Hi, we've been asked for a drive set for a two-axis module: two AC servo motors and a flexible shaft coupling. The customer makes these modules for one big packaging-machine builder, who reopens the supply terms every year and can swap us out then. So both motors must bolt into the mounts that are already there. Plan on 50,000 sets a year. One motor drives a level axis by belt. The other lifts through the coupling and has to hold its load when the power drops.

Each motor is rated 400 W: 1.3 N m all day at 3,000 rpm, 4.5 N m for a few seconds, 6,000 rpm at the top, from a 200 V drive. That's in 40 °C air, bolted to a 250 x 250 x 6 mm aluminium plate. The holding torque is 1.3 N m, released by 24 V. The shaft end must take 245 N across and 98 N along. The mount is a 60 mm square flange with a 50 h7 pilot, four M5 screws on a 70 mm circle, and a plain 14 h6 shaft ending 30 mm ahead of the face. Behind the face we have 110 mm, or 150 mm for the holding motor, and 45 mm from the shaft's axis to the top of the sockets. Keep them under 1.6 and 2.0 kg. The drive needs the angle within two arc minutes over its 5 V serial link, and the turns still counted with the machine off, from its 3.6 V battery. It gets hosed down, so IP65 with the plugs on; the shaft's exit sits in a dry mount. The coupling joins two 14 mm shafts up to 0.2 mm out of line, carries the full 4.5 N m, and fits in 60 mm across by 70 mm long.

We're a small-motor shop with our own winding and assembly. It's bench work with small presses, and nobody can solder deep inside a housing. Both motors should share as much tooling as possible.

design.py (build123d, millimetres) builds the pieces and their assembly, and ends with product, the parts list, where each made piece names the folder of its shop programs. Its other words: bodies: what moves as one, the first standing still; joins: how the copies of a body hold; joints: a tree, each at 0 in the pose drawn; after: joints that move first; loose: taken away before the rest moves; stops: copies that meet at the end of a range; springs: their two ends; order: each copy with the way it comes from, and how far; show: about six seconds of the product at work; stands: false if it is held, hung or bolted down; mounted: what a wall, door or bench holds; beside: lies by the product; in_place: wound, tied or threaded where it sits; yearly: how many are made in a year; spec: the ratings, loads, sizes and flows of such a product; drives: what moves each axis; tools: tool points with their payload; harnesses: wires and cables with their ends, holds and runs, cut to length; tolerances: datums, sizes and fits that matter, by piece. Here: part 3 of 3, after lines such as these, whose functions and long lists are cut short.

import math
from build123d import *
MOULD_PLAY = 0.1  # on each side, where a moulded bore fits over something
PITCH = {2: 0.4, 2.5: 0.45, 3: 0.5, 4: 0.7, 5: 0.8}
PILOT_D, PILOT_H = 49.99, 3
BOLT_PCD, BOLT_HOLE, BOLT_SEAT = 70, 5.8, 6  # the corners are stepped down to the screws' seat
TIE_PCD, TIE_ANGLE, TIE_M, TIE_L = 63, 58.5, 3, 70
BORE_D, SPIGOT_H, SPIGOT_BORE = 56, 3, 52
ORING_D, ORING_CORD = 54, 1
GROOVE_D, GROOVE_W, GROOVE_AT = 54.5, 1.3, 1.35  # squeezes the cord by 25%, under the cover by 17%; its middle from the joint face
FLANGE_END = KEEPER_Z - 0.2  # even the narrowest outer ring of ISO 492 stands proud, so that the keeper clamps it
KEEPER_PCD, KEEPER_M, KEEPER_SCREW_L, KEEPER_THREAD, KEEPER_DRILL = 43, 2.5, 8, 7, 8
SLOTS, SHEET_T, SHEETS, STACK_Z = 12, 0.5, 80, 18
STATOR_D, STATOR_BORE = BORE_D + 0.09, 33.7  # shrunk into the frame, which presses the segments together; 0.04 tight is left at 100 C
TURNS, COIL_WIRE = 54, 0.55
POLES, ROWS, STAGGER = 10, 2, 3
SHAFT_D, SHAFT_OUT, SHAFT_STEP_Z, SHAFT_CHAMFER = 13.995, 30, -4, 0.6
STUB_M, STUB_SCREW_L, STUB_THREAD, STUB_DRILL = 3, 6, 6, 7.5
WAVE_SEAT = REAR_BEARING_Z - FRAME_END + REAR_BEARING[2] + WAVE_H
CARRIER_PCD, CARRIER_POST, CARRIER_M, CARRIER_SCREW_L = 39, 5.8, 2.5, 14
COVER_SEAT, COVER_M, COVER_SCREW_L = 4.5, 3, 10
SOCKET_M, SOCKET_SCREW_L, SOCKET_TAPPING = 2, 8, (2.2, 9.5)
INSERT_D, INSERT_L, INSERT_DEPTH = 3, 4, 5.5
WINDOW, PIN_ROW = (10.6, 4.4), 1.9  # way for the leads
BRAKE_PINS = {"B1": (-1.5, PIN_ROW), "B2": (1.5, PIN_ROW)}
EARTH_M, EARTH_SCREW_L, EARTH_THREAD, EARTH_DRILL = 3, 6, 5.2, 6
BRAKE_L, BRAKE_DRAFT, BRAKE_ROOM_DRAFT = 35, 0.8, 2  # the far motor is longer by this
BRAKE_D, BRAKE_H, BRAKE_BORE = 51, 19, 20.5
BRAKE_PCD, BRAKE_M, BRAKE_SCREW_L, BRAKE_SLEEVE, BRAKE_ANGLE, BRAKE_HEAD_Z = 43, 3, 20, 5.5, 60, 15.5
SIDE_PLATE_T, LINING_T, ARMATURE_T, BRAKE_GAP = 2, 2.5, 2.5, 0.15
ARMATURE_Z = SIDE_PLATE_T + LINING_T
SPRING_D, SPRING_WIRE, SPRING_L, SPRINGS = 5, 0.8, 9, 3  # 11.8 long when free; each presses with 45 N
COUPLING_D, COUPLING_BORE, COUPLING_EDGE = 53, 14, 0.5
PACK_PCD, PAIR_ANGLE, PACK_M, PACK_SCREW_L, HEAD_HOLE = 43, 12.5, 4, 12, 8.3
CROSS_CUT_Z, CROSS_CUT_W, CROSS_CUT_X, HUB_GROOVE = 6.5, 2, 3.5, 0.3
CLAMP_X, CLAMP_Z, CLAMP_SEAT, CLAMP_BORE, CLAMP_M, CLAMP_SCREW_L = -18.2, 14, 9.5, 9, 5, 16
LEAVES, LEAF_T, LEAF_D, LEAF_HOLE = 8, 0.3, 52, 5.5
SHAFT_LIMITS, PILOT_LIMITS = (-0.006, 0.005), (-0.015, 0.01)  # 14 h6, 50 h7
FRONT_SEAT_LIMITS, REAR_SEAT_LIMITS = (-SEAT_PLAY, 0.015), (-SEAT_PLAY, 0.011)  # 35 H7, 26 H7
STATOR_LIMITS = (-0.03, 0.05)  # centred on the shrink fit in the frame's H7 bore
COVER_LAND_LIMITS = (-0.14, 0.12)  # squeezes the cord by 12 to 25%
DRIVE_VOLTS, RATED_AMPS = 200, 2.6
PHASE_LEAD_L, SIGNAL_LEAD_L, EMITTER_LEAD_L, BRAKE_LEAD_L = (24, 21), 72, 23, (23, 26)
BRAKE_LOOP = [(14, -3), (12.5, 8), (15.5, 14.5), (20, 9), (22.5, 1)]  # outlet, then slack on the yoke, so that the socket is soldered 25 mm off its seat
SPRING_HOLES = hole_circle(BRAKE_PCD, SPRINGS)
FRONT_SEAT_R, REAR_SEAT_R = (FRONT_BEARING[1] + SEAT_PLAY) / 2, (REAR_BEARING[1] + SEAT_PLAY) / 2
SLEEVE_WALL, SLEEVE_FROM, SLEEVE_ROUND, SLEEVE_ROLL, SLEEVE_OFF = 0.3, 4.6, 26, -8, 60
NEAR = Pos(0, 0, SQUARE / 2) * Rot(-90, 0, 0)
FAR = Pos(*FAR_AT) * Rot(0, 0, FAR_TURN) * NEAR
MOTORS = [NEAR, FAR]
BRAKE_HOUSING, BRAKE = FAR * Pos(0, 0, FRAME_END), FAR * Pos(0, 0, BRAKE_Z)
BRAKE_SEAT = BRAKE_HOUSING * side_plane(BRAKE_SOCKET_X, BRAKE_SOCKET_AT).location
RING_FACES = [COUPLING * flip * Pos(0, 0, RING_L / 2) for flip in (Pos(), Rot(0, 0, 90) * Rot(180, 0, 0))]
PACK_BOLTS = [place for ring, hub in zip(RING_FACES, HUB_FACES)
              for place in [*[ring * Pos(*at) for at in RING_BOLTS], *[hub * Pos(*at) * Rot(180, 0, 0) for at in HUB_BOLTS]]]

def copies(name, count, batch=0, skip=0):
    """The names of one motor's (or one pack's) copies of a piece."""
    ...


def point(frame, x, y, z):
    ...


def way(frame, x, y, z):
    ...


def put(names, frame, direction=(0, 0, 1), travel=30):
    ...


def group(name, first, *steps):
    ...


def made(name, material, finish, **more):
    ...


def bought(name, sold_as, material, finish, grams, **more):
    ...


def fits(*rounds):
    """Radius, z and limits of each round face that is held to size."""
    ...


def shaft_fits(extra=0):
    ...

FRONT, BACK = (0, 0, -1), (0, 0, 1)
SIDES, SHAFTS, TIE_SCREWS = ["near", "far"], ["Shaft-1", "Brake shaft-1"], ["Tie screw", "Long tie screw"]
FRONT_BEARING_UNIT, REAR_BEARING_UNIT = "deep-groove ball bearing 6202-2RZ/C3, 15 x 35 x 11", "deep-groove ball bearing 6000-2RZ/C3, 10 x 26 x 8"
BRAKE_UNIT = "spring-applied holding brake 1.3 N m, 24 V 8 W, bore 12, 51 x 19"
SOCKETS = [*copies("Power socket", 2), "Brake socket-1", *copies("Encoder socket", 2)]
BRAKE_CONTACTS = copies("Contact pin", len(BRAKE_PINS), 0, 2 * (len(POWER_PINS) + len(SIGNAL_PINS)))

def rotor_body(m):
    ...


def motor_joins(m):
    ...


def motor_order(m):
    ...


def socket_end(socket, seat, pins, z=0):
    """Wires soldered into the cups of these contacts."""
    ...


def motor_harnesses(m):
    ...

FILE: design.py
BRAKE_HARNESS = {
    "name": "Brake", "after": "@brake socket-1",
    "ends": {"coil": {"on": "Brake yoke-1", "by": "lead", "at": point(BRAKE, *BRAKE_LOOP[0], BRAKE_H),
                      "out": way(BRAKE, *BACK), "row": way(BRAKE, 1, 0, 0), "pitch": 2},
             "socket": socket_end("Brake socket-1", BRAKE_SEAT, BRAKE_PINS)},
    "holds": {"tape": {"by": "tape", "on": "Brake yoke-1", "at": point(BRAKE, *BRAKE_LOOP[2], BRAKE_H + 1), "along": way(BRAKE, 1, 0, 0)}},
    "runs": [["coil", BRAKE_LEAD_L[0], point(BRAKE, *BRAKE_LOOP[1], BRAKE_H + 2), "tape",
              BRAKE_LEAD_L[1], *[point(BRAKE, *at, BRAKE_H + PIN_ROW) for at in BRAKE_LOOP[3:]], "socket"]],
    "wires": [[pin, f"coil.{k + 1}", f"socket.{pin}", "AWG26 blue PTFE", 0.33] for k, pin in enumerate(BRAKE_PINS)],
}


def coupling_order():
    """Each pack is pressed together in a nest, bolted to its hub, and then to the ring through the hub's head holes."""
    steps = [put("Coupling ring-1", Pos())]
    for m, face in enumerate(RING_FACES):
        to_ring, to_hub, leaves = 2 * m, 2 * m + 1, copies("Disc leaf", LEAVES, m)
        steps += [
            group(f"disc pack {m + 1}", leaves[0],
                  put(copies("Disc bush", 4, to_ring), face, FRONT),
                  *[put(leaf, face) for leaf in leaves[1:]],
                  put(copies("Disc spacer", 4, to_ring), face),
                  put(copies("Disc bush", 4, to_hub), face),
                  put(copies("Disc spacer", 4, to_hub), face, FRONT)),
            group(f"hub {m + 1}", f"Coupling hub-{m + 1}",
                  put(f"Clamp screw-{m + 1}", face, (0, 1, 0), 40),
                  put(f"@disc pack {m + 1}", face, FRONT),
                  put(copies("Disc screw", 4, to_hub), face, FRONT)),
            put(f"@hub {m + 1}", face),
            put(copies("Disc screw", 4, to_ring), face, BACK, 35),
        ]
    return [{"group": "coupling", "steps": steps}, put("@coupling", Pos(), BACK, 80)]


product = {
    "name": "AC servo motors, 60 mm, 400 W, with and without brake, and a disc coupling",
    "yearly": 50000,
    "pieces": {
        **made("Front flange", "aluminium A380", "aluminium"),
        **made("Frame", "aluminium 6063-T6", "#14161f paint"),
        **made("Rear bracket", "aluminium A380", "black paint"),
        **made("Brake housing", "aluminium A380", "black paint"),
        **made("Encoder cover", "PBT-GF30 V0", "black plastic"),
        **made("Label", "PET", "white plastic"),
        **made("Bearing keeper", "structural steel S355", "zinc steel"),
        **made("Stator sheet", "electrical steel M400-50A", "steel"),
        **made("Stator end sheet", "electrical steel M400-50A", "steel"),
        **made("Slot liner", "PET", "white plastic"),
        **made("Phase separator", "PET", "white plastic"),
        **made("Front insulator", "PBT-GF30 V0", "white plastic"),
        **made("Rear insulator", "PBT-GF30 V0", "white plastic"),
        **made("Connection board", "FR4", "green plastic"),
        **made("Shaft", "steel C45", "bright steel"),
        **made("Brake shaft", "steel C45", "bright steel"),
        **made("Rotor sheet", "electrical steel M400-50A", "steel"),
        **made("Rotor end sheet", "electrical steel M400-50A", "steel"),
        **made("Balance plate", "brass C260", "brass"),
        **made("Encoder hub", "aluminium 6061-T6", "aluminium"),
        **made("Encoder carrier", "PPS-GF40", "black plastic"),
        **made("Encoder board", "FR4", "green plastic"),
        **made("Power socket", "PBT-GF30 V0", "black plastic"),
        **made("Encoder socket", "PBT-GF30 V0", "black plastic"),
        **made("Brake socket", "PBT-GF30 V0", "black plastic"),
        **made("Socket gasket", "rubber NBR", "black rubber"),
        **made("Lead grommet", "rubber NBR", "black rubber"),
        **made("Brake grommet", "rubber NBR", "black rubber"),
        **made("Contact pin", "brass C260", "gold"),
        **made("Earth pin", "brass C260", "tin"),
        **made("Coupling hub", "aluminium 7075-T6", "aluminium"),
        **made("Coupling ring", "aluminium 7075-T6", "aluminium"),
        **made("Disc leaf", "stainless spring steel 301", "stainless steel"),
        **made("Disc bush", "stainless steel 304", "stainless steel"),
        **made("Disc spacer", "stainless steel 304", "stainless steel"),
        # wire, resin and tape are bought by weight; the maker winds, pots and bands them in place
        **bought("Coil", f"enamelled copper wire {COIL_WIRE} mm, class F, {TURNS} turns of the stator winding", "copper", "copper", 12),
        **bought("Encapsulation", "epoxy potting resin, mineral-filled, class F", "epoxy", "black plastic", 21),
        **bought("Rotor band", "glass-fibre banding tape, epoxy prepreg 0.2 mm", "glass fibre", "#c9b877 plastic", 1.5),
        **bought("Magnet", "NdFeB rotor magnet N45SH, arc segment 8 x 2.5 x 20", "neodymium", "nickel", 2.7),
        **bought("Count magnet", "ring magnet 14 x 9 x 1, magnetised across, neodymium N35SH", "neodymium", "nickel", 0.7),
        **bought("Code disc", "encoder code disc 32 x 12 x 1, chrome on glass, three nonius tracks", "glass", "clear", 1.7),
        **bought("Mask", "encoder reticle 4 x 5 x 0.5, chrome on glass", "glass", "clear", 0.03),
        **bought("Emitter", "infrared LED 850 nm 20 mA with collimating lens and leads, can 4.7", "steel", "gold", 0.3),
        **bought("Detector", "photodiode array for nonius encoders, 3.3 V, 5 x 6", "epoxy", "black plastic", 0.1),
        **bought("Brake yoke", BRAKE_UNIT, "mild steel S235", "zinc steel", 119),
        **bought("Brake coil", BRAKE_UNIT, "copper", "copper", 25),
        **bought("Brake armature", BRAKE_UNIT, "mild steel S235", "blackened steel", 32),
        **bought("Brake disc", BRAKE_UNIT, "steel hub with friction linings", "dark grey plastic", 18),
        **bought("Brake side plate", BRAKE_UNIT, "mild steel S235", "zinc steel", 28),
        **bought("Brake spring", BRAKE_UNIT, "spring steel", "steel", 0.4),
        **bought("Brake key", "parallel key DIN6885 A 4 x 4 x 10, steel C45", "steel C45", "bright steel", 1.1),
        **bought("Circlip", "shaft circlip DIN 471 15 x 1, groove 14.3 x 1.1", "spring steel", "blackened spring steel", 0.7, flexible=True),
        **bought("Wave washer", "wave spring washer for bearing 6000, 25.6 x 21.4 x 0.3, 40 N", "spring steel", "bright steel", 0.4, flexible=True),
        **bought("Shaft protector", "rust-inhibiting paper sleeve for a 14 mm shaft", "card", "#d9913c plastic", 0.5),
        **bought("Rubber band", "rubber band 1.8 x 1, doubled", "rubber", "#e0905a rubber", 0.15),
        **bought("Front bearing inner", FRONT_BEARING_UNIT, "bearing steel 100Cr6", "bright steel", 22),
        **bought("Front bearing outer", FRONT_BEARING_UNIT, "bearing steel 100Cr6", "bright steel", 23),
        **bought("Rear bearing inner", REAR_BEARING_UNIT, "bearing steel 100Cr6", "bright steel", 9),
        **bought("Rear bearing outer", REAR_BEARING_UNIT, "bearing steel 100Cr6", "bright steel", 10),
        **bought("Long tie screw", f"socket head motor tie screw M{TIE_M} x {TIE_L + BRAKE_L}, class 10.9", "steel", "zinc steel", 6.3,
                 threads=[{"male": True, "d": TIE_M, "pitch": PITCH[TIE_M], "from": [0, 0, -TIE_L], "to": [0, 0, -TIE_L - BRAKE_L]}]),
        **bought("Earth washer", "spring lock washer M3, DIN 127 B, 3.1 x 6.2 x 0.8", "zinc steel", "zinc steel", 0.11),
        "Housing seal": {"bought": f"ORING {ORING_D}x{ORING_CORD}"},
        "Tie screw": {"bought": f"ISO4762 M{TIE_M}x{TIE_L}", "finish": "zinc steel"},
        "Cover screw": {"bought": f"ISO4762 M{COVER_M}x{COVER_SCREW_L}", "finish": "zinc steel"},
        "Keeper screw": {"bought": f"ISO10642 M{KEEPER_M}x{KEEPER_SCREW_L}"},
        "Hub screw": {"bought": f"ISO4762 M{STUB_M}x{STUB_SCREW_L}"},
        "Board screw": {"bought": f"ISO7045 M{CARRIER_M}x{CARRIER_SCREW_L}"},
        "Socket screw": {"bought": f"ISO4762 M{SOCKET_M}x{SOCKET_SCREW_L}", "finish": "blackened steel"},
        "Plug insert": {"bought": f"INSERT M{SOCKET_M}x{INSERT_L}"},
        "Earth screw": {"bought": f"ISO4762 M{EARTH_M}x{EARTH_SCREW_L}", "finish": "zinc steel"},
        "Tapping screw": {"bought": "TAPPING {}x{}".format(*SOCKET_TAPPING), "finish": "blackened steel"},
        "Brake screw": {"bought": f"ISO4762 M{BRAKE_M}x{BRAKE_SCREW_L}"},
        "Disc screw": {"bought": f"ISO4762 M{PACK_M}x{PACK_SCREW_L}", "finish": "blackened steel"},
        "Clamp screw": {"bought": f"ISO4762 M{CLAMP_M}x{CLAMP_SCREW_L}", "finish": "blackened steel"},
    },
    "tolerances": {
        "Shaft": shaft_fits(),
        "Brake shaft": shaft_fits(BRAKE_L),
        "Front flange": fits((PILOT_D / 2, -PILOT_H / 2, PILOT_LIMITS), (FRONT_SEAT_R, FLANGE_END / 2, FRONT_SEAT_LIMITS)),
        "Rear bracket": fits((REAR_SEAT_R, WAVE_SEAT / 2, REAR_SEAT_LIMITS)),
        **{sheet: fits((STATOR_D / 2, SHEET_T / 2, STATOR_LIMITS)) for sheet in ("Stator sheet", "Stator end sheet")},
        "Encoder cover": fits((BORE_D / 2 + MOULD_PLAY, GROOVE_AT, COVER_LAND_LIMITS)),
        "Coupling hub": fits((COUPLING_BORE / 2, CROSS_CUT_Z / 2, "H7")),
    },
    "bodies": {
        "housings": ["Front flange-1", "Front flange-2"],
        "near rotor": rotor_body(0),
        "far rotor": [*rotor_body(1), "Brake disc-1", "Brake key-1"],
        "armature": ["Brake armature-1"],
        "protector": ["Shaft protector-1", "Rubber band-1"],
    },
    "joins": [  # every screw in metal but the coupling's clamp screws gets medium locking compound, which is not listed
        *motor_joins(0), *motor_joins(1),
        *[["Brake socket-1", pin, "overmould"] for pin in BRAKE_CONTACTS],
        *[[insert, socket, "press"] for k, socket in enumerate(SOCKETS) for insert in copies("Plug insert", 2, k)],
        *[[bush, spacer, "press"] for bush, spacer in zip(copies("Disc bush", len(PACK_BOLTS)), copies("Disc spacer", len(PACK_BOLTS)))],
        ["Rubber band-1", "Shaft protector-1", "tie"],  # an endless band, stretched twice over the sleeve
    ],

    "joints": [  # the coupling's disc packs each give about a degree; they stand rigid here
        *[{"name": f"{side} shaft", "type": "hinge", "on": "housings", "moves": f"{side} rotor", "at": point(motor, 0, 0, 0), "axis": way(motor, *FRONT),
           "after": {"brake release": BRAKE_GAP} if motor is FAR else {"protector off": SLEEVE_OFF}} for side, motor in zip(SIDES, MOTORS)],
        {"name": "brake release", "type": "slide", "on": "housings", "moves": "armature", "at": point(BRAKE, 0, 0, ARMATURE_Z), "axis": way(FAR, *BACK), "range": [0, BRAKE_GAP]},
        {"name": "protector off", "type": "slide", "on": "housings", "moves": "protector", "at": point(NEAR, 0, 0, -SLEEVE_FROM), "axis": way(NEAR, *FRONT),
         "range": [0, SLEEVE_OFF], "loose": True},  # it sticks on the shaft, which stands still until it is off
    ],
    "stops": [{"joint": "brake release", "at": 0, "between": ["Brake armature-1", "Brake disc-1"]},
              {"joint": "brake release", "at": BRAKE_GAP, "between": ["Brake armature-1", "Brake yoke-1"]}],
    "springs": [{"copy": name, "from": ["armature", point(BRAKE, x, y, ARMATURE_Z + ARMATURE_T)], "to": ["housings", point(BRAKE, x, y, ARMATURE_Z + ARMATURE_T + SPRING_L)]}
                for name, (x, y) in zip(copies("Brake spring", SPRINGS), SPRING_HOLES)],
    # 1.3 N m at 3,000 rpm and 2.6 A; 4.5 N m at 9.1 A (9.3 A with hot magnets); 6,000 rpm at 190 V.
    # At the rating, hot copper loses 45 W, iron and bearings 14 W and a brake 8 W. On the usual 250 x 250 x 6 aluminium plate at 40 C
    # the frame reaches about 95 C and the winding 115 C, within class B (130 C); the encoder's parts are made for 105 C or more.
    "drives": [{"joint": f"{side} shaft", "by": [copies("Coil", SLOTS, m)[0], copies("Magnet", ROWS * POLES, m)[0]], "rated": 1.3, "peak": 4.5, "speed": 36000, "brake": side == "far"}
               for m, side in enumerate(SIDES)],
    "tools": [{"on": shaft, "at": point(motor, 0, 0, -SHAFT_OUT), "payload_kg": 25} for shaft, motor in zip(SHAFTS, MOTORS)],
    # The servo drive stands in a cabinet of its own; the wiring ends at each motor's sockets.
    # Phases: 200 V, 2.6 A (9.1 A for seconds) from the drive's bridge, by the power socket, three leads and the connection board to the coils.
    # Protection: the drive's fuses, current limit and overload model; a diode on the encoder board keeps the battery from being charged.
    # Earth: the power socket's blade, whose eye has a screw and lock washer of its own on the frame; the bare joint faces and the tie
    #   screws bond the other housings to it.
    # Encoder: 5 V, 0.1 A from the drive, by the encoder socket and a twisted lead to the board, which answers over RS-485 and makes 3.3 V
    #   for the detector and the emitter's 12 mA. The drive's 3.6 V battery feeds only the turn counter, with 10 microamps.
    # Brake: 24 V, 0.33 A from the drive's brake relay, by the brake socket and the coil's leads; without current the springs shut it.
    # Stop: the machine's stop button takes the drive's torque off and drops the brake relay.
    "harnesses": [*motor_harnesses(0), *motor_harnesses(1), BRAKE_HARNESS],
    "order": [*motor_order(0), put("Shaft protector-1", NEAR, FRONT, 40), {"put": ["Rubber band-1"], "in_place": "wound"}, *motor_order(1), *coupling_order()],
    "show": [
        {"move": {"protector off": SLEEVE_OFF}, "seconds": 0.6},
        {"move": {"brake release": BRAKE_GAP}, "seconds": 0.3},
        {"move": {"near shaft": 90, "far shaft": -90}, "seconds": 0.8},
        {"move": {"near shaft": -180, "far shaft": 180}, "seconds": 1.2},
        {"move": {"near shaft": 1080, "far shaft": -1080}, "seconds": 3, "steady": True},
        {"move": {"brake release": 0}, "seconds": 0.3},
    ],
    "stands": False, "mounted": ["Front flange-1", "Front flange-2"],
    "beside": [*copies("Coupling hub", 2), "Coupling ring-1"],
    "spec": {
        "grams": 1400 + 1800,  # the coupling beside them is not counted
        "volts": DRIVE_VOLTS, "watts": 400,
        "ip": 65,  # with the plugs on, and not at the shaft's passage
        "mates": [[flange, f"PCD {BOLT_PCD}"] for flange in copies("Front flange", 2)],
        "loads": [{"on": shaft, "newtons": newtons, "way": way(motor, *direction), "at": point(motor, 0, 0, -SHAFT_OUT)}
                  for shaft, motor in zip(SHAFTS, MOTORS) for newtons, direction in ((245, (0, 1, 0)), (98, BACK))],
    },
}
